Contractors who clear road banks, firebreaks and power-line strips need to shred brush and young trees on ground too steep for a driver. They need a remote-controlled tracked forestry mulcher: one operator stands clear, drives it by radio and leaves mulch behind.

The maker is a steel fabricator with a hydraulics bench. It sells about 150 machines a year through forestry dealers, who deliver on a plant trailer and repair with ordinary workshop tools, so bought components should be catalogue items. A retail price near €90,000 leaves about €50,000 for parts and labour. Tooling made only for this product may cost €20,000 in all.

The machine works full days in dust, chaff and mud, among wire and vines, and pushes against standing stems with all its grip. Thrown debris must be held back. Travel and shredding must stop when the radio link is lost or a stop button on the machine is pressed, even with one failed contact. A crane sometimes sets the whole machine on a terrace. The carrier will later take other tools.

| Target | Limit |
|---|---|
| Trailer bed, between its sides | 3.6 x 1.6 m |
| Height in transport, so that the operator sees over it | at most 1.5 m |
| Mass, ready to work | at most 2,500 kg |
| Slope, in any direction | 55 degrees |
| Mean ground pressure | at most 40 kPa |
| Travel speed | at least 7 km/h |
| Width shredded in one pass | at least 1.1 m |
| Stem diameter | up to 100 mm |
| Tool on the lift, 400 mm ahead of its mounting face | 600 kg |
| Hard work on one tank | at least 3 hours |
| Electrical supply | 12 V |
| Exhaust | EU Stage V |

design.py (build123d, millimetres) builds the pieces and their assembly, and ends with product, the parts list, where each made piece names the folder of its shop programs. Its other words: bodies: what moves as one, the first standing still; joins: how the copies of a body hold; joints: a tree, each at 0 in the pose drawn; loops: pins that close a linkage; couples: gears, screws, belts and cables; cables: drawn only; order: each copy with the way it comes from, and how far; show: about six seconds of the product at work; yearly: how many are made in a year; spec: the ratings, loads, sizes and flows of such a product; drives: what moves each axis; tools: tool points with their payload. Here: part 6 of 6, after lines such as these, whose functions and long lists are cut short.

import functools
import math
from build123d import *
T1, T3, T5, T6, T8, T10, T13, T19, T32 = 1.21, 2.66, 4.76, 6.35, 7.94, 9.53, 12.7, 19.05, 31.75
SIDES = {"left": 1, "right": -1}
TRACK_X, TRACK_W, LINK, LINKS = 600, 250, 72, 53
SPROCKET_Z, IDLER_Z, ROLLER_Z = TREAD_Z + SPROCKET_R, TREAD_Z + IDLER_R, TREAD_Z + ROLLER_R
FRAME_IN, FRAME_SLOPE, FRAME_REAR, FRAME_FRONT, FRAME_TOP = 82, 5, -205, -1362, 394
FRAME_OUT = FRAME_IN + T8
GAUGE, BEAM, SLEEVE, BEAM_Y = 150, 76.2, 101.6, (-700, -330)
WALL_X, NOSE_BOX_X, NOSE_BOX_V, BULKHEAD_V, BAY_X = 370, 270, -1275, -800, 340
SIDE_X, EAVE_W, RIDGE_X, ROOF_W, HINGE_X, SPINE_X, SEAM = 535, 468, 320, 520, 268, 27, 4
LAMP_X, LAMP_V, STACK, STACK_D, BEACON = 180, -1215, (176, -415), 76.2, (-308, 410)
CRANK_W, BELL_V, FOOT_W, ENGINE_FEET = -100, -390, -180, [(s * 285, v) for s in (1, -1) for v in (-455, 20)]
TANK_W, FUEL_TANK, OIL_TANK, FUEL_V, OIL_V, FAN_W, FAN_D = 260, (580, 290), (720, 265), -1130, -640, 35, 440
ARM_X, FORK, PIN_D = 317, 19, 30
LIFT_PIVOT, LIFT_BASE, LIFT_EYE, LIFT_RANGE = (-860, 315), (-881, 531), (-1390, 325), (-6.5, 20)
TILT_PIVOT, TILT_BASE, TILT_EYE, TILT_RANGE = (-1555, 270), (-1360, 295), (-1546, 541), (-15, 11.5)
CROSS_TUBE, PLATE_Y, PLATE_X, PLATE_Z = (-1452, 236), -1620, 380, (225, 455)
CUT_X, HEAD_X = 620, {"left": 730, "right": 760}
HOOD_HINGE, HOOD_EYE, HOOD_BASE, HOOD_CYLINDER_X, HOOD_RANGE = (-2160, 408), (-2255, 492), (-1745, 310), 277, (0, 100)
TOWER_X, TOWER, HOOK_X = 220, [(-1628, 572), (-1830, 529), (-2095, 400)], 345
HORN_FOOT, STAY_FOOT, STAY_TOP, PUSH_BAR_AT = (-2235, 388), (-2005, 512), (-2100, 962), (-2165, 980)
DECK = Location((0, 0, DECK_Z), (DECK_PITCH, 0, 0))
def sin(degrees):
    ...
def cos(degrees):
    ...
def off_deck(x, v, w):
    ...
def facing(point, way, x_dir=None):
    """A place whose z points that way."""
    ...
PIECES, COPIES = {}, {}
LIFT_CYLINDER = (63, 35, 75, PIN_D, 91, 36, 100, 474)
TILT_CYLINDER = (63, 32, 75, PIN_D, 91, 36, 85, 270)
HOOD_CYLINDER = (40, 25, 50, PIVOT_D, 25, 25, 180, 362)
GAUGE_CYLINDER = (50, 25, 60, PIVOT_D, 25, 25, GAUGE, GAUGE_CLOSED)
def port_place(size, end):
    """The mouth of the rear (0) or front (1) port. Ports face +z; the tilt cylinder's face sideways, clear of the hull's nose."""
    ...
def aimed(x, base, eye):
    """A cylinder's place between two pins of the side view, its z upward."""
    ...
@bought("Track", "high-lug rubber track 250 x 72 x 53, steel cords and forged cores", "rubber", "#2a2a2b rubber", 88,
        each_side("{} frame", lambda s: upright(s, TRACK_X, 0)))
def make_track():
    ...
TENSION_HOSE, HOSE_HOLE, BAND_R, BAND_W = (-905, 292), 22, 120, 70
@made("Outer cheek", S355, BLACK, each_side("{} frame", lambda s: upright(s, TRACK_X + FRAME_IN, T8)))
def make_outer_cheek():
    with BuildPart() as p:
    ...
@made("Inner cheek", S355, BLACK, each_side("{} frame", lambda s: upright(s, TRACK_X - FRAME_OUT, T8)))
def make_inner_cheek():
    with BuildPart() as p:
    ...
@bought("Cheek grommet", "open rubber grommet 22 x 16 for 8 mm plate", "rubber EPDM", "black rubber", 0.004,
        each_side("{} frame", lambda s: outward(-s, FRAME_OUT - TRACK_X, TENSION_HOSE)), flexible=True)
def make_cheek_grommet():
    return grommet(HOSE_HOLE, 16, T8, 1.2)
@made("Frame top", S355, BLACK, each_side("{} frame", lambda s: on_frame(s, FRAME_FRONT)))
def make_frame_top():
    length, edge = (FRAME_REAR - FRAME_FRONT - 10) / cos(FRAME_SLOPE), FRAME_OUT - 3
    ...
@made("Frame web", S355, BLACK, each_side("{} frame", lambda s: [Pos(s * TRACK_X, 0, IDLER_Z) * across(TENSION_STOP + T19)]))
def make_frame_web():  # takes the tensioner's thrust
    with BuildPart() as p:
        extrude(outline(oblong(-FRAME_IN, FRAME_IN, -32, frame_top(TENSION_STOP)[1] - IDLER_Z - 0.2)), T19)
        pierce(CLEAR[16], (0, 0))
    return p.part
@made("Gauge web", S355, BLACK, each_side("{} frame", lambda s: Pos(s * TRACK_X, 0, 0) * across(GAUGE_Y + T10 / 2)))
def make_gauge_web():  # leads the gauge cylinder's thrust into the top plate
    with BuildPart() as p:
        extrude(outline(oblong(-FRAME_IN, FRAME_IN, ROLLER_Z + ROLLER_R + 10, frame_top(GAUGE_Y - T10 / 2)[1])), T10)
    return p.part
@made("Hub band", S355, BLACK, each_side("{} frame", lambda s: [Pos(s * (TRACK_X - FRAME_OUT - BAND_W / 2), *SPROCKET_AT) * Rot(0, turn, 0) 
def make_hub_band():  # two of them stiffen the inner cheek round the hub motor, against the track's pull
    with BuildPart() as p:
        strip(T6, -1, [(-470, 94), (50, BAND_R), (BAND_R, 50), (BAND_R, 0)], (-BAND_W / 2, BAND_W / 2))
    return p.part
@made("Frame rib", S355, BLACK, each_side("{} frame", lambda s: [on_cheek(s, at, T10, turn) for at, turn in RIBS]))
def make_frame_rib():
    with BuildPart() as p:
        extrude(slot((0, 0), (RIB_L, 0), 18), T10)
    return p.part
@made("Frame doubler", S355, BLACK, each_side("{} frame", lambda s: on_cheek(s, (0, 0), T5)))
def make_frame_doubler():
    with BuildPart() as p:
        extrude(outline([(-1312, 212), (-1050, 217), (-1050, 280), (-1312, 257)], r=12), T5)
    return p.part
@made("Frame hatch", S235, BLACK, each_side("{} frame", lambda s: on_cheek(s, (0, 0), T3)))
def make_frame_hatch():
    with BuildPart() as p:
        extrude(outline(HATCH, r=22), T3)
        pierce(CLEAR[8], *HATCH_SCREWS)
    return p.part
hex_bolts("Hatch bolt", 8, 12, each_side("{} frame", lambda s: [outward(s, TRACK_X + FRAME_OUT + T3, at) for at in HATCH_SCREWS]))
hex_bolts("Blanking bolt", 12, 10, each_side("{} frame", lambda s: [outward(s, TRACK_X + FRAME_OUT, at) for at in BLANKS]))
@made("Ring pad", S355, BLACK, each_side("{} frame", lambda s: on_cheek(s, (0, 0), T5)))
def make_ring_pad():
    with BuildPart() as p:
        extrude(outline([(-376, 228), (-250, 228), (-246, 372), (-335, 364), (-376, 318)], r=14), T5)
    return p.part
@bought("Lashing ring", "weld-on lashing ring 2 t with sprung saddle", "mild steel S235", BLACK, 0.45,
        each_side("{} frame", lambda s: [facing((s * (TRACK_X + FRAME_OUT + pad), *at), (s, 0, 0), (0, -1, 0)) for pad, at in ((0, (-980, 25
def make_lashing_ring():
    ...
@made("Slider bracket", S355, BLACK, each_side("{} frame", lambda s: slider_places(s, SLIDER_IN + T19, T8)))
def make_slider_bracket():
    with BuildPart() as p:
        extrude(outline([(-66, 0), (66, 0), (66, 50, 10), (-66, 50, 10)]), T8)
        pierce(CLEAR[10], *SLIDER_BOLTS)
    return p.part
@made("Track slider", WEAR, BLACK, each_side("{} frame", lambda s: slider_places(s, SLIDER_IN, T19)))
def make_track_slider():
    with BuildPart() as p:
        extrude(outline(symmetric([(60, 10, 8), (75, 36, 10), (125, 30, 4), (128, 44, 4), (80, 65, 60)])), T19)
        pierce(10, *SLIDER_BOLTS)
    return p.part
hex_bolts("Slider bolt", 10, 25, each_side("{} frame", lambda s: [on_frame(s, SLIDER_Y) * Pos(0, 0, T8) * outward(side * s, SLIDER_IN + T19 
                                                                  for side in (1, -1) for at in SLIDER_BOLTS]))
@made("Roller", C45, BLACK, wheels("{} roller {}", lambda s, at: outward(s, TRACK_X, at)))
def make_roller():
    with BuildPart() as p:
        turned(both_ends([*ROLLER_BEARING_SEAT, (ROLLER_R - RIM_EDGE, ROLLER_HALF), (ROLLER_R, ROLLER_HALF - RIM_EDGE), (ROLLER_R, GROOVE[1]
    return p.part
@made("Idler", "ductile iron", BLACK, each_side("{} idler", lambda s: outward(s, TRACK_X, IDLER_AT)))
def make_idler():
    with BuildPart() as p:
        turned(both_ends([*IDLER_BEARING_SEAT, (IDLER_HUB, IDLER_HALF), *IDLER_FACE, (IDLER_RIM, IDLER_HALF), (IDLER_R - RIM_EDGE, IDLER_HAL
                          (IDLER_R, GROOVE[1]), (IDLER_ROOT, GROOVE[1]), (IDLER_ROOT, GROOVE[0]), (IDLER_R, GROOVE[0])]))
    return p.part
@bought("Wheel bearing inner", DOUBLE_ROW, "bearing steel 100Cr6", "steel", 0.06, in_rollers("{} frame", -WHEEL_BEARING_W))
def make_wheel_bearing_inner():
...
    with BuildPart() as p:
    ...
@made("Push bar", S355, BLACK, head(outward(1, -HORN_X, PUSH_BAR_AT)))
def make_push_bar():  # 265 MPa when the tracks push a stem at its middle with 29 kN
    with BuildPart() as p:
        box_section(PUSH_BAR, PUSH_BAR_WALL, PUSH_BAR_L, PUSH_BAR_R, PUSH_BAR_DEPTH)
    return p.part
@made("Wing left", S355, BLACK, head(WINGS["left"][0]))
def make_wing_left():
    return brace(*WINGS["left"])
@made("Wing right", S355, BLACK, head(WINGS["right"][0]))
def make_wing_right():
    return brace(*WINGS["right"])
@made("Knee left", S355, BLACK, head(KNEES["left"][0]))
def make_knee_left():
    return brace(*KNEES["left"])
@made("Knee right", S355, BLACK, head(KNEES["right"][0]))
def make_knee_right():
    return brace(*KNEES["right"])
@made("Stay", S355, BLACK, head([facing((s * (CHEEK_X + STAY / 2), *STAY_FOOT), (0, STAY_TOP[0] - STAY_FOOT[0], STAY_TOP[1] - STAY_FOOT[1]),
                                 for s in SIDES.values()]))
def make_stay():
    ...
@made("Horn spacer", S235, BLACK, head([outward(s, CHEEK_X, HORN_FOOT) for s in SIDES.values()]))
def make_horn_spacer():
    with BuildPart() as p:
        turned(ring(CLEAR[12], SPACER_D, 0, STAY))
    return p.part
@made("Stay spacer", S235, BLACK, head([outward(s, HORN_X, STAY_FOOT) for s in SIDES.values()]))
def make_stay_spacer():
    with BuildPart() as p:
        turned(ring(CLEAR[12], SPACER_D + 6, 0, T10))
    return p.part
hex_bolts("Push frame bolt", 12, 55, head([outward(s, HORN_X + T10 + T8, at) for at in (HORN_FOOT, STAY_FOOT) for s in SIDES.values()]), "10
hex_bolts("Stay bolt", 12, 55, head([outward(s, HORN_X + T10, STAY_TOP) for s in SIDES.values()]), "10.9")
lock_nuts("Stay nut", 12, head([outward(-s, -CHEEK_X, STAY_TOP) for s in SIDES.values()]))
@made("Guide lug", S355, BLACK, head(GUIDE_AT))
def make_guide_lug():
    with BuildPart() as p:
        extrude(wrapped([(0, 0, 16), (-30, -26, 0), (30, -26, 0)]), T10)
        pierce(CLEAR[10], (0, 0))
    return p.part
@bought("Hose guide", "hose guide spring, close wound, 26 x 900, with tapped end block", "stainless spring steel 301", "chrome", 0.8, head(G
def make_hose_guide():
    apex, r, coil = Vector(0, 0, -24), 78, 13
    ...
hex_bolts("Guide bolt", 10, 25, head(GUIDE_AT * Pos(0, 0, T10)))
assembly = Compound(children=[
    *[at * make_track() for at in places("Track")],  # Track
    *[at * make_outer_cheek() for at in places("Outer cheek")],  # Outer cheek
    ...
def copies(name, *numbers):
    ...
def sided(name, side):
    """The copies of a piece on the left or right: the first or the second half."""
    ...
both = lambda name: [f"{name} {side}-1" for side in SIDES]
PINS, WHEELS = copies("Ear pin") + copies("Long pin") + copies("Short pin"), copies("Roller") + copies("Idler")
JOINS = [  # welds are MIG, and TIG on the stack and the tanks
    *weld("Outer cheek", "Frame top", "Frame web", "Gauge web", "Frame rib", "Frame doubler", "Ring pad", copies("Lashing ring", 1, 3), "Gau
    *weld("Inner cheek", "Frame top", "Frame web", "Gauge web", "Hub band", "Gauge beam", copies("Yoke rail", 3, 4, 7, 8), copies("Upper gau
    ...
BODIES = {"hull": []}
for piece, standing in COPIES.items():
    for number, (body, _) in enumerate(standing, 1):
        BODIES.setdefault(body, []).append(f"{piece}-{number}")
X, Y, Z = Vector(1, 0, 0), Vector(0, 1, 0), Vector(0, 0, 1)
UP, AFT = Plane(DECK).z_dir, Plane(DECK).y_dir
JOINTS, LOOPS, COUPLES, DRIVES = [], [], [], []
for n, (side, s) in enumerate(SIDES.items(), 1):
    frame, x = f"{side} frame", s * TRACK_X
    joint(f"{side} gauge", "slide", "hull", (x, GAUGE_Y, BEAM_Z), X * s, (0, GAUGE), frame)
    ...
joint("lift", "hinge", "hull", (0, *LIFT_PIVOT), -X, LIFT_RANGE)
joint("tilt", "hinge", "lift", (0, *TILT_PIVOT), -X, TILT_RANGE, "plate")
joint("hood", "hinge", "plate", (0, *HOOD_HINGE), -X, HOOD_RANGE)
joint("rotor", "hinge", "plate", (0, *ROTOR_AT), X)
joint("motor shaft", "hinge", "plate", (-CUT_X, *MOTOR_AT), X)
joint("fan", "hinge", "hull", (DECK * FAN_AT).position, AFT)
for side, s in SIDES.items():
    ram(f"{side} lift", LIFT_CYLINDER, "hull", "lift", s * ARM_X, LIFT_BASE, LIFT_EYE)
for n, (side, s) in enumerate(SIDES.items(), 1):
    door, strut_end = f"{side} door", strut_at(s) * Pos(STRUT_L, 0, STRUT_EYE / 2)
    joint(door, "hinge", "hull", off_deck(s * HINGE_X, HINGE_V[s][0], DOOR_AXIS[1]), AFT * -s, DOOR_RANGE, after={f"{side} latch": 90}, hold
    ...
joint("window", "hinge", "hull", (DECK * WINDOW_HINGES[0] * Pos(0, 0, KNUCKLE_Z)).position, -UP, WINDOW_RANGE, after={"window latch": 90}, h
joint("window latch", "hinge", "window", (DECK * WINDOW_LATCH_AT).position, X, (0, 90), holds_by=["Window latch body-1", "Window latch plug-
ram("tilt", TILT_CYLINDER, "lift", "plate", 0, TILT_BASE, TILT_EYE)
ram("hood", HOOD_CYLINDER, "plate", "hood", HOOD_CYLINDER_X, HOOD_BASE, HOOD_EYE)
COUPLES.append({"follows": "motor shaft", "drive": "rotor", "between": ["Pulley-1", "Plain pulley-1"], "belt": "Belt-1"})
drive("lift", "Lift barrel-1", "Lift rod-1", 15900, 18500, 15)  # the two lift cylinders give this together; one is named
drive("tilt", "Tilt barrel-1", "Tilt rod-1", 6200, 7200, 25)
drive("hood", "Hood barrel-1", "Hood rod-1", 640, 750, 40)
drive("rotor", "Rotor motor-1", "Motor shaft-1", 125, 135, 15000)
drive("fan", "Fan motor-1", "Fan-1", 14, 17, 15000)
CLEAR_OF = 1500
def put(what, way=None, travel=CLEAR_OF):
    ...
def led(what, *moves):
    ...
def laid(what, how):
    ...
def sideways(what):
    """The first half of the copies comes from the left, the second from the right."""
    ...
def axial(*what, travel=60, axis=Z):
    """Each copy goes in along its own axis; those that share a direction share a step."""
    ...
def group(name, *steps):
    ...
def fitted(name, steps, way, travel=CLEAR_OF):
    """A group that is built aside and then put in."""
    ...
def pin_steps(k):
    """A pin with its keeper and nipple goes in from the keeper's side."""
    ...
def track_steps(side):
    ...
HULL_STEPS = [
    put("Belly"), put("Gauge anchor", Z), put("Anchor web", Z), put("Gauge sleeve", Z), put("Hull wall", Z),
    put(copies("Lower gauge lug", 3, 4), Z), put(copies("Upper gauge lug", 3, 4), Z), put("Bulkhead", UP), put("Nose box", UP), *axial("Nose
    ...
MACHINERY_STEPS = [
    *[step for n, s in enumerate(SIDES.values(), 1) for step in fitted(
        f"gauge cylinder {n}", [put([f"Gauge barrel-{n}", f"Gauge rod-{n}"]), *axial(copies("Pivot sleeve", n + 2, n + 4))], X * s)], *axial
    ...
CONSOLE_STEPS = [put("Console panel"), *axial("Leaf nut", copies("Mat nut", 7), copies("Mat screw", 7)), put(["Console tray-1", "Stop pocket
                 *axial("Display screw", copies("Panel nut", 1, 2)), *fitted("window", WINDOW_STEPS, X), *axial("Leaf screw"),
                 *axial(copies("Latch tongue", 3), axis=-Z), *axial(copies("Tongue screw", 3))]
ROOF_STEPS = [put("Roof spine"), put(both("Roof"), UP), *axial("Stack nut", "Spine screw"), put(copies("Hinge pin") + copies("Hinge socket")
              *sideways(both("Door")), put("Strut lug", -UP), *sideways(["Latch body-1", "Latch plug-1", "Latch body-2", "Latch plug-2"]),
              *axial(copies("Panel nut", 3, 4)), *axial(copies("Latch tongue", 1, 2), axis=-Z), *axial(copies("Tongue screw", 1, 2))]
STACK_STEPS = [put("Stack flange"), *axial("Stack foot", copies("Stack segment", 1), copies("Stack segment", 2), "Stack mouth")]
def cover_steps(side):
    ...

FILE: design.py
COVER_STEPS = [
    *fitted("console", CONSOLE_STEPS, X), *axial("Panel screw"),
    *sideways("Tail side"), *fitted("tail roof", [put("Tail roof"), *axial("Header nut", copies("Grommet", 3), "Aerial", copies("Panel nut", 6), travel=20)], AFT),
    *axial("Tail screw", "Header tank", "Header screw"),
    *fitted("roof", ROOF_STEPS, UP), *axial("Roof screw"),
    *[led(STRUTS[side], AFT * -25, X * s * -125 + UP * 35, AFT * -CLEAR_OF) for side, s in SIDES.items()], *axial("Strut screw", travel=CLEAR_OF),
    *cover_steps("left"), *cover_steps("right"), *axial("Lid screw", "Nose screw", "Line coupler"),
    put(copies("Spare coupler") + copies("Dust cap"), -AFT, 60), put(copies("Main coupler") + copies("Coupler cap"), -AFT, 60),
    *fitted("stack", STACK_STEPS, UP), *[led([screw], UP * 16, X * x + AFT * v, UP * CLEAR_OF) for screw, (x, v) in zip(copies("Stack screw"), STACK_SCREWS)],
    put("Beacon", UP), *axial("Beacon screw"), *fitted("cage", [put("Cage ring"), put("Cage bar", UP), put("Cage lid", UP)], UP), *axial("Cage screw", travel=20)]

ARM_STEPS = [put("Cross tube"), put("Tilt lug", Y), *sideways(copies("Lift arm", 2, 4)), *sideways("Arm boss"), *sideways(copies("Lift arm", 1, 3)),
             put("Arm web", -Z), *axial("Arm bush")]
LIFT_STEPS = [
    *axial([copy for name in ("Lift barrel", "Lift rod") for copy in sided(name, "left")], [copy for name in ("Lift barrel", "Lift rod") for copy in sided(name, "right")], travel=CLEAR_OF, axis=X),
    *fitted("lift arms", ARM_STEPS, -Y * 2 - Z), *axial(["Tilt barrel-1", "Tilt rod-1"], travel=CLEAR_OF, axis=X),
    *fitted("mounting plate", [put("Mounting plate"), put("Plate rib", Y), put(copies("Plate ear") + copies("Plate horn"), Y)], -Y),
    *[step for k in range(1, len(PINS) + 1) for step in pin_steps(k)]]

ROTOR_STEPS = [put("Rotor tube"),
               *[step for side, s in SIDES.items() for step in fitted(f"{side} rotor end", [put(sided("End disc", side)), put(sided("Balance weight", side), -X * s)], X * s)],
               put("Limiter ring", X), *axial("Tooth holder", travel=120, axis=X), *axial("Blade", "Blade screw")]
PUSH_STEPS = [put("Push bar"), *sideways("Horn"), put(both("Wing"), -Y), put(both("Knee"), -Z), put("Guide lug", Y)]
HEAD_STEPS = [
    put("Shell"), *sideways(both("Side plate")), *axial("Wrap ring", axis=-Z), put("Tower side", Z), put("Back plate", Y), put("Hook plate", Z), put("Tower top", Z),
    put("Hood anchor", Z), put("Jack lug", X, 60), *sideways(both("Case nose")), *sideways(both("Case floor")), *sideways(both("Case top")), put("Case tab", -X),
    *axial("Grease union"), put(both("Push lug"), Z), put("Chain lug", -Y), put("Shell beam", -Z), *axial("Counter knife", travel=80, axis=-Z), *axial("Knife bolt"),
    *fitted("rotor", ROTOR_STEPS, -Y - Z * 0.6), *axial("Idle stub", "Drive stub", "Stub screw", travel=200), put(copies("Bearing housing", 1), X),
    led(copies("Bearing housing", 2), X * -60, Y * -7 + Z * 17, X * -CLEAR_OF), *axial("Housing bolt", travel=200),
    *axial("Housing seal", travel=200, axis=-Z), *axial(copies("Locating ring", 1), travel=200),
    *[put(sided("Rotor bearing inner", side) + sided("Rotor bearing outer", side), X * s, 200) for side, s in SIDES.items()],
    *axial(copies("Locating ring", 2), "Blind cap", "Seal sleeve", "Seal cap", travel=200), *axial("Cap seal", travel=200, axis=-Z), *axial("Cap bolt", travel=200),
    *[led(what, Y * 12, X * s * CLEAR_OF) for what, s in ((copies("Grease nipple")[-2:-1], 1), ("Grease fitting", -1))], *axial(copies("Grease nipple")[-1:]),
    group("rotor motor", put("Motor plate"), put(["Rotor motor-1", "Motor shaft-1"], X), put("Motor bolt", X)), led(["@rotor motor"], X * 121, Z * CLEAR_OF),
    led(copies("Motor plate bolt", 1, 2), X * 290, Z * CLEAR_OF), led(copies("Motor plate bolt", 3, 4), X * 60, Z * CLEAR_OF),
    put("Jack nut", X, 60), led("Jack screw", Plane(MOTOR_PLATE_AT).x_dir * -38, X * 45, Z * CLEAR_OF), *axial("Pulley key", travel=30), *axial("Pulley", "Plain pulley", "Pulley washer", "Pulley bolt"),
    laid("Belt", "wound"), put("Belt cover", -X), *axial("Belt cover bolt"),
    *[step for side, s in SIDES.items() for step in fitted(f"{side} skid", [put(f"Skid {side}"), put(sided("Skid web", side), -X * s), put(sided("Skid gusset", side), X * s)], X * s)],
    *axial("Skid nose bolt", "Skid side bolt"), *fitted("hood", [put("Hood"), put("Hinge tube", -Z), put("Hood liner", -Z), put("Hood lever", Z - Y), put("Lever bridge", -Y)], Z - Y),
    *fitted("hinge rod", [put("Hinge rod"), put("Hinge keeper", X)], X), put(copies("Keeper bolt")[-1:], X, 30),
    *fitted("hood cylinder", [put(["Hood barrel-1", "Hood rod-1"]), *axial(copies("Pivot sleeve", 1, 2))], Z),
    put("Hood nut", Z), *axial("Hood bolt", travel=80), put(copies("Horn spacer") + copies("Stay spacer"), Z),
    *fitted("push frame", PUSH_STEPS, Z), put("Stay", Z + Y), *axial("Push frame bolt", "Stay bolt", "Stay nut"), put("Hose guide", -Z, 60), *axial("Guide bolt", "Hose clamp", "Clamp bolt", travel=70),
    put("Manual tube", Z), *axial("Tube screw"), put("Chain strand", -Z), put("Chain rod", X), *axial("Chain screw")]

ORDER = [*HULL_STEPS, *MACHINERY_STEPS, *LIFT_STEPS,
         *[step for side, s in SIDES.items() for step in fitted(f"{side} track frame", track_steps(side), X * s)],
         *axial(copies("Gauge bolt", 1, 2), travel=80), laid("Track", "wound"), *COVER_STEPS, *fitted("head", HEAD_STEPS, Z), led("Head bolt", Y * 82, Z * CLEAR_OF)]

# ---------------------------------------------------------------- hoses and wires

def in_hull(*points):
    return [("hull", off_deck(*p)) for p in points]


def through(body, *points):
    return [(body, tuple(p)) for p in points]


def flipped(s, points):
    return [(s * x, *rest) for x, *rest in points]


def cable(d, finish, *runs):
    """At each point the cable heads from the point before toward the one after."""
    way = [(body, Vector(p)) for run in runs for body, p in run]
    legs = [(b - a).normalized() for (_, a), (_, b) in zip(way, way[1:])]
    headings = [legs[0], *(a + b for a, b in zip(legs, legs[1:])), legs[-1]]
    return {"d": d, "finish": finish, "through": [[body, [round(c, 1) for c in p], [round(c, 3) for c in h.normalized()]] for (body, p), h in zip(way, headings)]}


hose = lambda d, *runs: cable(d, "black rubber", *runs)
wire = lambda d, *points, finish="black plastic": cable(d, finish, in_hull(*points))


def lead_out(place, *distances):
    """Points on the axis of a port, a plug or a hole."""
    return [tuple((place * Pos(0, 0, distance)).position) for distance in distances]


def port(size, place, end, out=0):
    """A cylinder's rear (0) or front (1) port, or a point so far out of it."""
    return Vector(*lead_out(place * port_place(size, end), out))


def valve_port(station, row):
    return VALVES[0] + row * 20, VALVES[1] + STATION_V[station], 124


def hose_end(coupler, length, lead):
    return through("hull", *[(DECK * coupler * Pos(0, 0, length + out)).position for out in (0, lead)])


# Two pressure hoses and the case drain run side by side, in a spiral guard, from the left couplers through the guide to the rotor's motor;
BUNDLE = [("hull", (615, -1215, 655), 0), ("hull", (600, -1330, 685), -20), ("lift", (520, -1490, 785), -40), ("plate", (380, -1660, 915), -30),
          ("plate", (265, -1790, 975), 10), ("plate", (200, -1862, 880), 80), ("plate", (222, -1832, 720), 100), ("plate", (244, -1796, 590), 95)]


def rotor_hose(k):
    s = 1 - 2 * k
    beside_axis = lambda p, pitch: (p[0], p[1] - s * 16 * sin(pitch), p[2] + s * 16 * cos(pitch))
    clamp, motor = CLAMP_AT * Pos(-19 * s, 0, 27), MOTOR_PLATE_AT * Pos(-26 * s, 0, T13 + MOTOR_L)
    x, y, z = clamp.position
    return hose(30, hose_end(coupler_at(1, BIG_COUPLERS[k]), MAIN_COUPLER_L, 50),
                [(body, beside_axis(p, pitch)) for body, p, pitch in BUNDLE],
                through("plate", (x, y, z + 30), (x, y, z - 18), (x - 28, y, z - 88), (x - 110, y, HOSE_WAY[1] - 12), (-100, y, HOSE_WAY[1]),
                        (-TOWER_X - 10, y, HOSE_WAY[1] + 30 - 8 * s), motor.position + X * 30, motor.position))


def rotor_drain():
    mouth = [(MOTOR_PLATE_AT * Pos(0, 61 + out, T13 + 110)).position for out in (45, 0)]
    return hose(12, hose_end(LINE_COUPLERS[2], LINE_COUPLER_L, 60), [(body, (x - 22, y, z)) for body, (x, y, z), _ in BUNDLE[:-2]],
                through("plate", (242, -1828, 720), (268, -1790, 590), (290, -1752, 490), (262, -1735, 410), (170, -1732, 390), (-170, -1735, 392), (-262, -1745, 430),
                        (-330, -1772, 515), (-440, -1850, 548), *mouth))


def hood_hose(end):
    barrel, lift = aimed(HOOD_CYLINDER_X, HOOD_BASE, HOOD_EYE), Z * (12 * end - 6)
    clip = [(CLIP_LOOP * Pos(6 - 12 * end, y)).position for y in (-30, 30)]
    down = [(285, -1850, 560), (281, -1822, 450)] if end == 0 else [(296, -1895, 560), (284, -1990, 510)]
    return hose(12, hose_end(LINE_COUPLERS[end], LINE_COUPLER_L, 35), through("hull", Vector(-522, -1165, 735) + lift), in_hull(*clip),
                through("hull", Vector(-280, -1390, 900) + lift), through("lift", Vector(-150, -1590, 1020) + lift),
                through("plate", *(Vector(p) + lift + X * (9 - 18 * end) * k for k, p in ((0.3, (21, -1789, 1091)), (1, (150, -1915, 1030))))),
                through("plate", (186 - 14 * end, -1925, 890), (250 - 8 * end, -1890 - 10 * end, 690), *down),
                through("hood barrel", port(HOOD_CYLINDER, barrel, end, 25), port(HOOD_CYLINDER, barrel, end)))


def lift_hose(side, end):
    """As the cylinder swings, the hose slides through its grommet from the bow over the deck."""
    s, (x, v) = SIDES[side], LIFT_PORTS[2 * (side == "right") + 1 - end]
    barrel, lane = aimed(s * ARM_X, LIFT_BASE, LIFT_EYE), 15 * end + 30 * (s > 0)
    start = valve_port(f"{side} lift", 2 * end - 1)
    over = [(-300, -860 - 20 * end, 200), (150, -890 - 25 * end, 190), (x - 40, v + 12, 125)] if s > 0 else [(x - 25, v + 30, 125)]
    return hose(12, in_hull(start, (*start[:2], 160 + lane / 2), (start[0], start[1] - 70, 205 + lane), (-415 + 18 * end, -770, 185 + lane), *over, (x, v, 25), (x, v, -8)),
                through(f"{side} lift barrel", port(LIFT_CYLINDER, barrel, end)))


def tilt_hose(end):
    """Each hangs in a loop beside the cylinder, long enough for the whole lift."""
    s, barrel, start = 1 - 2 * end, aimed(0, TILT_BASE, TILT_EYE), valve_port("tilt", 2 * end - 1)
    x, v, w = NOSE_PORTS[end].position
    loop = [(215, -1425, 455), (170, -1420, 350)] if end == 0 else [(-205, -1440, 500), (-170, -1500, 440)]
    return hose(12, in_hull(start, (*start[:2], 200), (start[0], start[1] - 80, 285), (-415 + 18 * end, -760, 270), (-170, -822 + 16 * end, 150 - 30 * end), (s * 95, -880, 40),
                            (s * 100, -930, -30), (x, -1080, w), (x, v + 30, w), (x, v + 5, w), (x, v - 20, w)),
                through("lift", *loop), through("tilt barrel", port(TILT_CYLINDER, barrel, end, 40), port(TILT_CYLINDER, barrel, end)))


LOW_STATIONS = VALVE_STATIONS[6:]


def down_from_valves(station, row):
    """From a work port over the deck's edge, and down behind the engine's front foot."""
    (x, v, w), k = valve_port(station, row), LOW_STATIONS.index(station)
    return in_hull((x, v, w), (x, v, w + 22 - 8 * row), (x + 45, v, w + 62 - 14 * row), (-305 - 10 * row, v - 10, w + 10), (-300 - 10 * row, v - 40, -40),
                   (-290 - 10 * row, -345 + 24 * k, -195 - 10 * k), (-228 - 7 * row, -405 - 7 * row + 6 * k, -240 - 17 * k))


def gauge_hose(side, end):
    s, place = SIDES[side], gauge_cylinder_at(SIDES[side])
    mouth = port(GAUGE_CYLINDER, place, end)
    cross = [(-110, -425 - 14 * end, 385), (60, -425 - 14 * end, 365)] if s > 0 else [(-212 - 20 * end, -428 - 18 * end, 380)]
    return hose(10, down_from_valves(f"{side} gauge", 2 * end - 1), through("hull", *cross, mouth + Vector(-s * 45 * (end or s > 0), 50, 15), mouth + Vector(-s * 14 * end, 4 * end, 0)))


# The hoses to a track frame lie free between the hull's wall and the frame, and their bows open as the track widens by 150 mm.
# To the hub they are 670 to 740 mm long, for 600 to 650 in a straight line at the widest; to the tensioner 540, for 410.
def tensioner_hose(side):
    s, (y, z), mouth = SIDES[side], TRAVEL_HOSES, (tensioner_at(1) * Pos(TENSIONER_PORT)).position
    cross = ([(-130, -520, 380), (150, -600, 385)] if s > 0 else [(-180, -470, 368), (-205, -560, 372)]) + [(s * 260, -615, 385)]
    return hose(8, down_from_valves("tensioners", s), through("hull", *cross, *flipped(s, [(WALL_X - 3, y - 18, z - 26), (410, -700, 410), (425, -860, 420)])),
                through(f"{side} frame", *flipped(s, [(435, -985, 375), (460, -960, 305), (TRACK_X - FRAME_OUT - 8, *TENSION_HOSE), (TRACK_X - FRAME_IN + 8, *TENSION_HOSE),
                                                      (570, -875, 315), (TRACK_X, mouth.Y, mouth.Z + 25), mouth])))


def to_hub(side, big, k):
    """Out through the hull's wall, and in a bow to a port of the hub motor: the two big ones, or case drain (0) and brake (1)."""
    s, up = SIDES[side], 1 - 2 * k
    x, y, z = (397, TRAVEL_HOSES[0] + 8, TRAVEL_HOSES[1] + 12 * up) if big else (425, TRAVEL_HOSES[0] - 21, TRAVEL_HOSES[1] + 5 + 7 * up)
    mouth = (TRACK_X - 155, -62) if big else (TRACK_X - 122, -66)
    return (through("hull", *flipped(s, [(305, y - 30, z), (WALL_X - 3, y, z), (x, y + 70, z + 30), (x, -420, z + 80)]))
            + through(f"{side} frame", *flipped(s, [(x + 2, -295, z - 25 - 10 * k), (x + 10, -195, SPROCKET_Z - 5 + 24 * up), (*mouth, SPROCKET_Z + 24 * up)])))


def travel_hose(side, k):
    s = SIDES[side]
    x, v, w = loop_port(1, LOOP_V[side], k)
    return hose(22, in_hull(*flipped(s, [(x, v, w), (x + 55, v - 8, w - 6 - 12 * k)])), through("hull", (s * 215, -600 - 25 * (s < 0), 455 - 26 * k)), to_hub(side, True, k))


def hub_drain(side):
    s = SIDES[side]
    return hose(12, in_hull(*flipped(s, [(52, PUMP_V[1] + 42, CRANK_W - 10), (110, PUMP_V[1] + 25, CRANK_W - 35)])), through("hull", (s * 225, -680, 455)), to_hub(side, False, 0))


def brake_hose(side):
    s = SIDES[side]
    cross = [(-190, -480, 360), (-110, -600, 400), (200, -675, 400)] if s > 0 else [(-145, -450, 362), (-145, -560, 410), (-215, -665, 395)]
    return hose(8, down_from_valves("brakes", s), through("hull", *cross), to_hub(side, False, 1))


def coupler_feed(s, d, at, *points):
    """The last of the points is (v, w), where the hose passes the guard's panel."""
    x, v, w = (coupler_at(s, at) * Pos(0, 0, -STUD_L)).position
    return hose(d, in_hull(*points[:-1], (s * SIDE_X, *points[-1]), (x - s * 4, v + 24, w), (x, v, w)))


def rotor_feed(k):
    x, v, w = loop_port(1, LOOP_V["rotor"], k)
    return coupler_feed(1, 25, BIG_COUPLERS[k], (x, v, w), (x + 70, v + 8, w + 14 + 12 * k), (250 + 28 * k, -630, -95), (270 + 30 * k, -500, -55), (325, -455, 85 - 45 * k),
                        (425, -490, 95 - 32 * k), (465, -600, 92 - 32 * k), (GUARD_PORT[0] + 25, GUARD_PORT[1] + 23 - 30 * k))


def spool_feed(k):
    """From the first three spools to the right couplers."""
    level, column = divmod(k, 2)
    x, v, w = valve_port(VALVE_STATIONS[level], 2 * column - 1)
    high = GUARD_PORT[1] + 28 - 20 * level
    return coupler_feed(-1, 12, SMALL_COUPLERS["right"][k], (x, v, w), (x - 6, v - 12, w + 36 + 14 * column), (x - 30 + 15 * column - 14 * level, v - 75, 170 + 20 * column - 12 * level),
                        (-495 + 45 * column, -600 - 20 * column, high + 8 + 14 * column), (GUARD_PORT[0] + 22 - 48 * column, high))


def drain_feed(k):
    """The rotor motor's drain and the free return go straight to the tank."""
    return coupler_feed(1, 12, SMALL_COUPLERS["left"][k], *lead_out(OIL_AT * HEAD_DRAIN_AT, OIL_PORT_L, OIL_PORT_L + 25), (470, -705, 80 - 20 * k), (GUARD_PORT[0] - 28, GUARD_PORT[1] + 20 - 26 * k))


def suction_hose(k):
    """Short, and falling from the tank's floor to the pump."""
    (x, v, w), way = INLETS[k]
    return hose(SUCTION_D, in_hull(*[(OIL_AT * SUCTION_AT[k] * Pos(SPIGOT_L + out, 0, SUCTION_DROP)).position for out in (0, 30)], *[(x, v + way * (SPIGOT_L + out), w) for out in (30, 0)]))

def fuel_hose(k, *engine):
    """Along the right side, away from the exhaust."""
    x, v, w = (TANK_FLANGES[0] * Pos(0, 0, T6) * Pos(PICK_UP_PORTS[k])).position
    return hose(10, in_hull((x, v, w), (x, v + 45, w), (-150 + 20 * k, -900, 320), (-320 + 14 * k, -750, OIL_TANK[1] + 30), (-325 + 14 * k, -520, OIL_TANK[1] + 20), (-270 + 14 * k, -400, 165), *engine))


OIL_NECK, VALVE_FACE, FAN_PORT = (-285, COOLER_V - 40, -160), VALVES[0] + 42, (FAN_MOTOR_V - FAN_VALVE[1], FAN_W)
GREASE_FITTING = at_bearing(-1) * HOUSING_NIPPLE
HOSES = [  # lines that end at one port meet in a tee
    rotor_hose(0), rotor_hose(1), rotor_drain(), cable(64, "#2c2c2e plastic", [(body, p) for body, p, _ in BUNDLE]), hood_hose(0), hood_hose(1), tilt_hose(0), tilt_hose(1),
    *[made_up(side, k) for made_up in (travel_hose, lift_hose, gauge_hose) for side in SIDES for k in (0, 1)], *[made_up(side) for made_up in (tensioner_hose, hub_drain, brake_hose) for side in SIDES],
    *[made_up(k) for made_up, count in ((rotor_feed, 2), (drain_feed, 2), (spool_feed, 6), (suction_hose, 2)) for k in range(count)],
    hose(16, in_hull((-52, -870, CRANK_W + 26), (-100, -865, -68), (-200, -815, -45), (-285, -720, -40), (-295, -560, -40), (-285, -480, 0), (-300, -450, 75),
                     *[(VALVE_FACE + out, VALVES[1] - 130, 88) for out in (25, 0)])),  # gear pump to valves
    hose(22, in_hull(*[(VALVE_FACE + out, VALVES[1] + 135, 88) for out in (0, 45)], (-290, -105, 45), (-305, 150, -60), (-290, 400, -150), OIL_NECK)),  # valves to cooler
    hose(32, in_hull((285, COOLER_V - 40, -160), (290, 380, -140), (305, 150, -70), (305, -200, -50), (285, -360, 40), (320, -425, 220),
                     *[(TANK_FLANGES[1] * Pos(0, out, T6) * Pos(RETURN_PORT)).position for out in (40, 0)])),  # cooler to return filter
    hose(22, in_hull((52, -430, CRANK_W), (115, -440, CRANK_W + 5), (175, -510, -95), *lead_out(OIL_AT * CASE_DRAIN_AT, OIL_PORT_L + 30, OIL_PORT_L))),  # pump cases
    hose(14, in_hull((52, -890, CRANK_W - 20), (130, -865, -140), (310, -680, -140), (335, -380, -125), (338, -50, -125), (330, 150, -160), (200, 290, -120), (140, 312, 0), (FAN_VALVE[0] + 30, *FAN_PORT), (FAN_VALVE[0], *FAN_PORT))),
    hose(14, in_hull((-FAN_VALVE[0], *FAN_PORT), (-FAN_VALVE[0] - 30, *FAN_PORT), (-170, 340, -20), (-255, 415, -125), OIL_NECK)),  # fan, to and from its reversing valve
    fuel_hose(0, (-225, -200, 125), (-176, -84, 120)), fuel_hose(1, (-165, -240, 185), (-115, -200, 190)),
    hose(FILLER_D + 10, in_hull((Pos(0, 0, -SPOUT_L) * FILLER_AT).position, *lead_out(FUEL_AT * NECK_AT, FUEL_NECK_H))),
    hose(6, through("plate", *lead_out(GREASE_FITTING, UNION_L, UNION_L + 30), (-CUT_X - 33, -1840, 300), *lead_out(GREASE_UNION, -UNION_L - 30, -UNION_L))),
    hose(36, in_hull((60, 170, 195), (75, 240, 205), (230, 380, 225), (285, COOLER_V - 40, 225))),  # coolant
    hose(36, in_hull((-60, 185, 120), (-90, 260, 160), (-240, 390, 220), (-285, COOLER_V - 40, 225))),
    hose(12, in_hull((0, COOLER_V + 8, COOLER_W[1]), (0, COOLER_V + 4, 330), *lead_out(HEADER_AT, -15, 0))),
    hose(50, in_hull((-105, 60, CLEANER_W + 135), (0, 65, 385), (150, 95, 320), (205, 85, 215), (205, 15, 170))),  # intake
    hose(40, in_hull((272, -12, 170), (322, 40, 160), (325, 200, 90), (292, 380, 40), (285, COOLER_V - 40, FAN_W))),  # charge air
    hose(40, in_hull((-285, COOLER_V - 40, FAN_W), (-285, 380, 55), (-245, 250, 140), (-180, 150, 172), (-115, 90, 185))),
    cable(72, "stainless steel", in_hull((205, -150, 170), (210, -220, 185), (205, -290, 290), (190, STACK[1] + 70, FILTER_W + 50))),  # exhaust pipe, lagged
]

# Electrics. One 12 V rail: battery 70 Ah, 720 A for starting, charged by the engine's 90 A alternator.
# Battery plus feeds the starter (35 mm2) and, through the 30 A pole fuse, the fuse board's J1 (6 mm2, 41 A terminal); minus goes through the master switch to the engine block and to J1.
# J2 (F1, 5 A): key switch, three cores: supply, ignition, start.
# J6: ignition (1.5 A for controller, receiver and display), the key's start signal, on which the controller cranks, and the stop relays' feedback.
# The stop circuit has two channels. Each runs from ignition through one contact of the stop button (J3) and one stop relay of the receiver (J7) to a coil, K1 or K2.
# K1 and K2 (30 A) lie in series. Their break contacts report to J6 that both have dropped; otherwise the controller will not start.
# J4.1 (F2, 20 A, behind K1 and K2): 11.5 A for the controller's first supply group: three pump controls, valve and float coils, brake release, fan reversal and the engine's run input.
#   With no current the pumps return to neutral, the hub brakes close and the engine stops.
# J4.3 (F3, 7.5 A, ahead of the relays): the second group, which switches both lamps, 3 A, and the beacon, 1 A; they stay lit at a stop. J4.2 is the return.
# CAN joins controller, receiver, display and engine control unit. The receiver's coaxial lead goes to the aerial on the tail.
# Speed sensors and the tanks' level senders come to the controller in the engine's and the pumps' looms.
# Looms cross the bay tied to the rear hoop, half a metre from the exhaust.
on_battery = lambda k, v, high: (BATTERY[0] + POLES[k][0], BATTERY[1] + POLES[k][1] + v, BATTERY_SIZE[2] + high)
socket = lambda at, u, v, high: [(at[0] + u, at[1] + v, high + rise) for rise in (6, 45)]
at_controller, at_receiver = (lambda u, v: socket(CONTROLLER, u, v, 45)), (lambda v: socket(RECEIVER, 0, v, 50))
terminal = lambda plug, u=0: [(BOARD_AT * Pos(TERMINAL_X[plug] + u, -BOARD[1] / 2 - out, 8)).position for out in (0, 8)]
gland = lambda entry: lead_out(BOX_AT * facing(ENTRIES[entry], (0, -1, 0)), -ENTRY_WALL, GLAND_H)

def over_hoop(lane):
    """From the right to the left."""
    v, inset = EYE_V[1] - 12 - 14 * (lane % 3), 15 * (lane // 3)
    return [(-305 + inset, v, 390), (-240, v, 478 - inset), (-130, v, 495 - inset), (250, v, 490 - inset), (440 - inset, v, 425 - inset), (485 - inset, v, 240)]


def from_box(entry, plug, lane):
    x, v, w = gland(entry)[1]
    return [*terminal(plug), *gland(entry), (x + 18, v - 2, w - 55 + 2 * lane), (-305, v + (235 - v) / 2, w - 5), *over_hoop(lane)]


def lamp_lead(s):
    lamp = on_nose(s * LAMP_X, LAMP_V)
    inside = [(lamp * Pos(0, *at)).position for at in ((120, -50), (78, -22), (75, -6), (75, 5), (62, 21), (40, 24))]
    return wire(6, *at_controller(14, -30 + 4 * s), (465, 60, 70 + 4 * s), (455, -60, 22 + 4 * s), (455, -300, 18 + 4 * s), (452, -400, 60 + 4 * s), (430, -520, 200 + 4 * s), (390, -800, 340 + 4 * s),
                (200, -890, 390 + 4 * s), (s * (LAMP_X - 20), -1020, 380), *inside)


WIRES = [
    wire(12, on_battery(0, 0, 24), (-365, -62, 240), (-310, -85, 195), (-262, -115, 20), (-220, -150, -65), finish="red plastic"),
    wire(12, (BATTERY[0] + POLES[1][0] + 16, *on_battery(1, 8, 9)[1:]), (-325, 180, 180), (-290, 185, 110), (-272, 150, -50), (-135, 100, -100)),
    wire(8, on_battery(0, 52, 24), (-386, 10, 224), (-382, 42, 243), *gland("plus")[::-1], *terminal("J1", -4)[::-1], finish="red plastic"),
    wire(8, on_battery(1, -12, 18), (-368, 135, 205), (-358, 70, 212), (-364, 27, 238), *gland("minus")[::-1], *terminal("J1", 4)[::-1]),
    wire(8, (-230, 40, 40), (-235, 0, 20), (-205, -55, -30), (-190, -80, -50), finish="red plastic"),  # alternator to starter
    wire(12, *from_box("controller", "J4", 5), *at_controller(12, 28)[::-1]), wire(6, gland("controller")[0], *terminal("J6")[::-1]),
    wire(7, *from_box("key", "J2", 2), (478, 130, 215), (420, -60, 130), *lead_out(SWITCHES[1], -70, -40)),
    wire(8, *from_box("button", "J3", 1), (495, 130, 230), (400, -70, 305), *lead_out(SWITCHES[0], -75, -44)),
    wire(8, *from_box("receiver", "J7", 0), (505, 130, 170), (395, -40, 150), (385, -280, 140), *at_receiver(14)[::-1]),
    wire(7, *at_receiver(0), (372, -290, 135), (378, -50, 125), (420, 80, 125), *at_controller(-12, -16)[::-1]),
    wire(5, *at_receiver(-16), (360, -320, 150), (365, -50, 200), (370, 220, 260), (300, 370, 370), *lead_out(AERIAL_AT, -45, -14)),
    wire(7, *lead_out(CONSOLE_AT * Pos(-40, 0, T3), 0, -20), (415, -250, 165), (405, -50, 180), (430, 110, 150), *at_controller(0, -8)[::-1]),
    wire(14, *at_controller(-6, 28), *over_hoop(3)[::-1], (-305, 250, 260), (-345, 212, 205), (-470, 170, 205), (-480, -90, 200), (-490, -160, 120), (VALVES[0] - 70, VALVES[1] + STATION_V["brakes"], 64)),
    wire(10, *at_controller(-12, 12), (370, 135, 100), (300, 80, 30), (250, -150, -10), (190, -420, -10), (75, LOOP_V["left"], CRANK_W + 70)),
    *[wire(6, (75, a, CRANK_W + 70), (100, a - 25, CRANK_W + 68), (100, b + 25, CRANK_W + 68), (75, b, CRANK_W + 70)) for a, b in ((LOOP_V["left"], LOOP_V["right"]), (LOOP_V["right"], LOOP_V["rotor"]))],
    wire(10, *at_controller(-12, -29), (380, 100, 110), (260, 100, 80), (100, 100, 70)),  # engine control unit
    wire(6, *at_controller(0, 12), (400, 220, 140), (250, 300, 150), (60, FAN_PORT[0], 160), *[(0, FAN_PORT[0], FAN_W + FAN_VALVE[2] + out) for out in (18, 0)]),
    lamp_lead(1), lamp_lead(-1),
    wire(6, *at_controller(20, 8), (505, 215, 170), *over_hoop(4)[:2:-1], (-150, 350, 430), *lead_out(BEACON_LEAD, -40, -8, 6), (*BEACON, ROOF_W - 25), BEACON_AT.position),
]
CABLES = HOSES + WIRES

product = {
    "name": "Radio-controlled tracked forestry mulcher", "yearly": 150, "pieces": PIECES, "bodies": BODIES, "joins": JOINS,
    "joints": JOINTS, "loops": LOOPS, "couples": COUPLES, "drives": DRIVES, "cables": CABLES, "order": ORDER,
    "tools": [{"on": "Mounting plate-1", "at": [0, PLATE_Y - 400, 350], "payload_kg": 600}],
    "show": [{"move": {"left gauge": GAUGE, "right gauge": GAUGE, "lift": 18, "tilt": -8, "hood": 95}, "seconds": 1.5},
             {"move": {"left sprocket": 180, "right sprocket": 180, "rotor": 1080, "fan": 1080, "lift": 4, "tilt": 4}, "seconds": 2, "steady": True},
             {"move": {"left sprocket": 360, "right sprocket": 300, "rotor": 2160, "fan": 2160, "lift": 0, "tilt": 0, "hood": 0}, "seconds": 2, "steady": True},
             {"move": {"left gauge": 0, "right gauge": 0, "rotor": 2520, "fan": 2520}, "seconds": 1}],
    "spec": {"size": [3260, 1490, 1450], "grams": 2220000, "volts": 12,
             "loads": [{"on": "Push bar-1", "newtons": 17400, "way": [0, 1, 0], "at": [0, *PUSH_BAR_AT]}, {"on": "Lifting eye-1", "newtons": 10000, "way": [0, 0, 1]},
                       {"joint": "left sprocket", "newton_metres": 3200}, {"joint": "rotor", "newton_metres": 135}]},
}
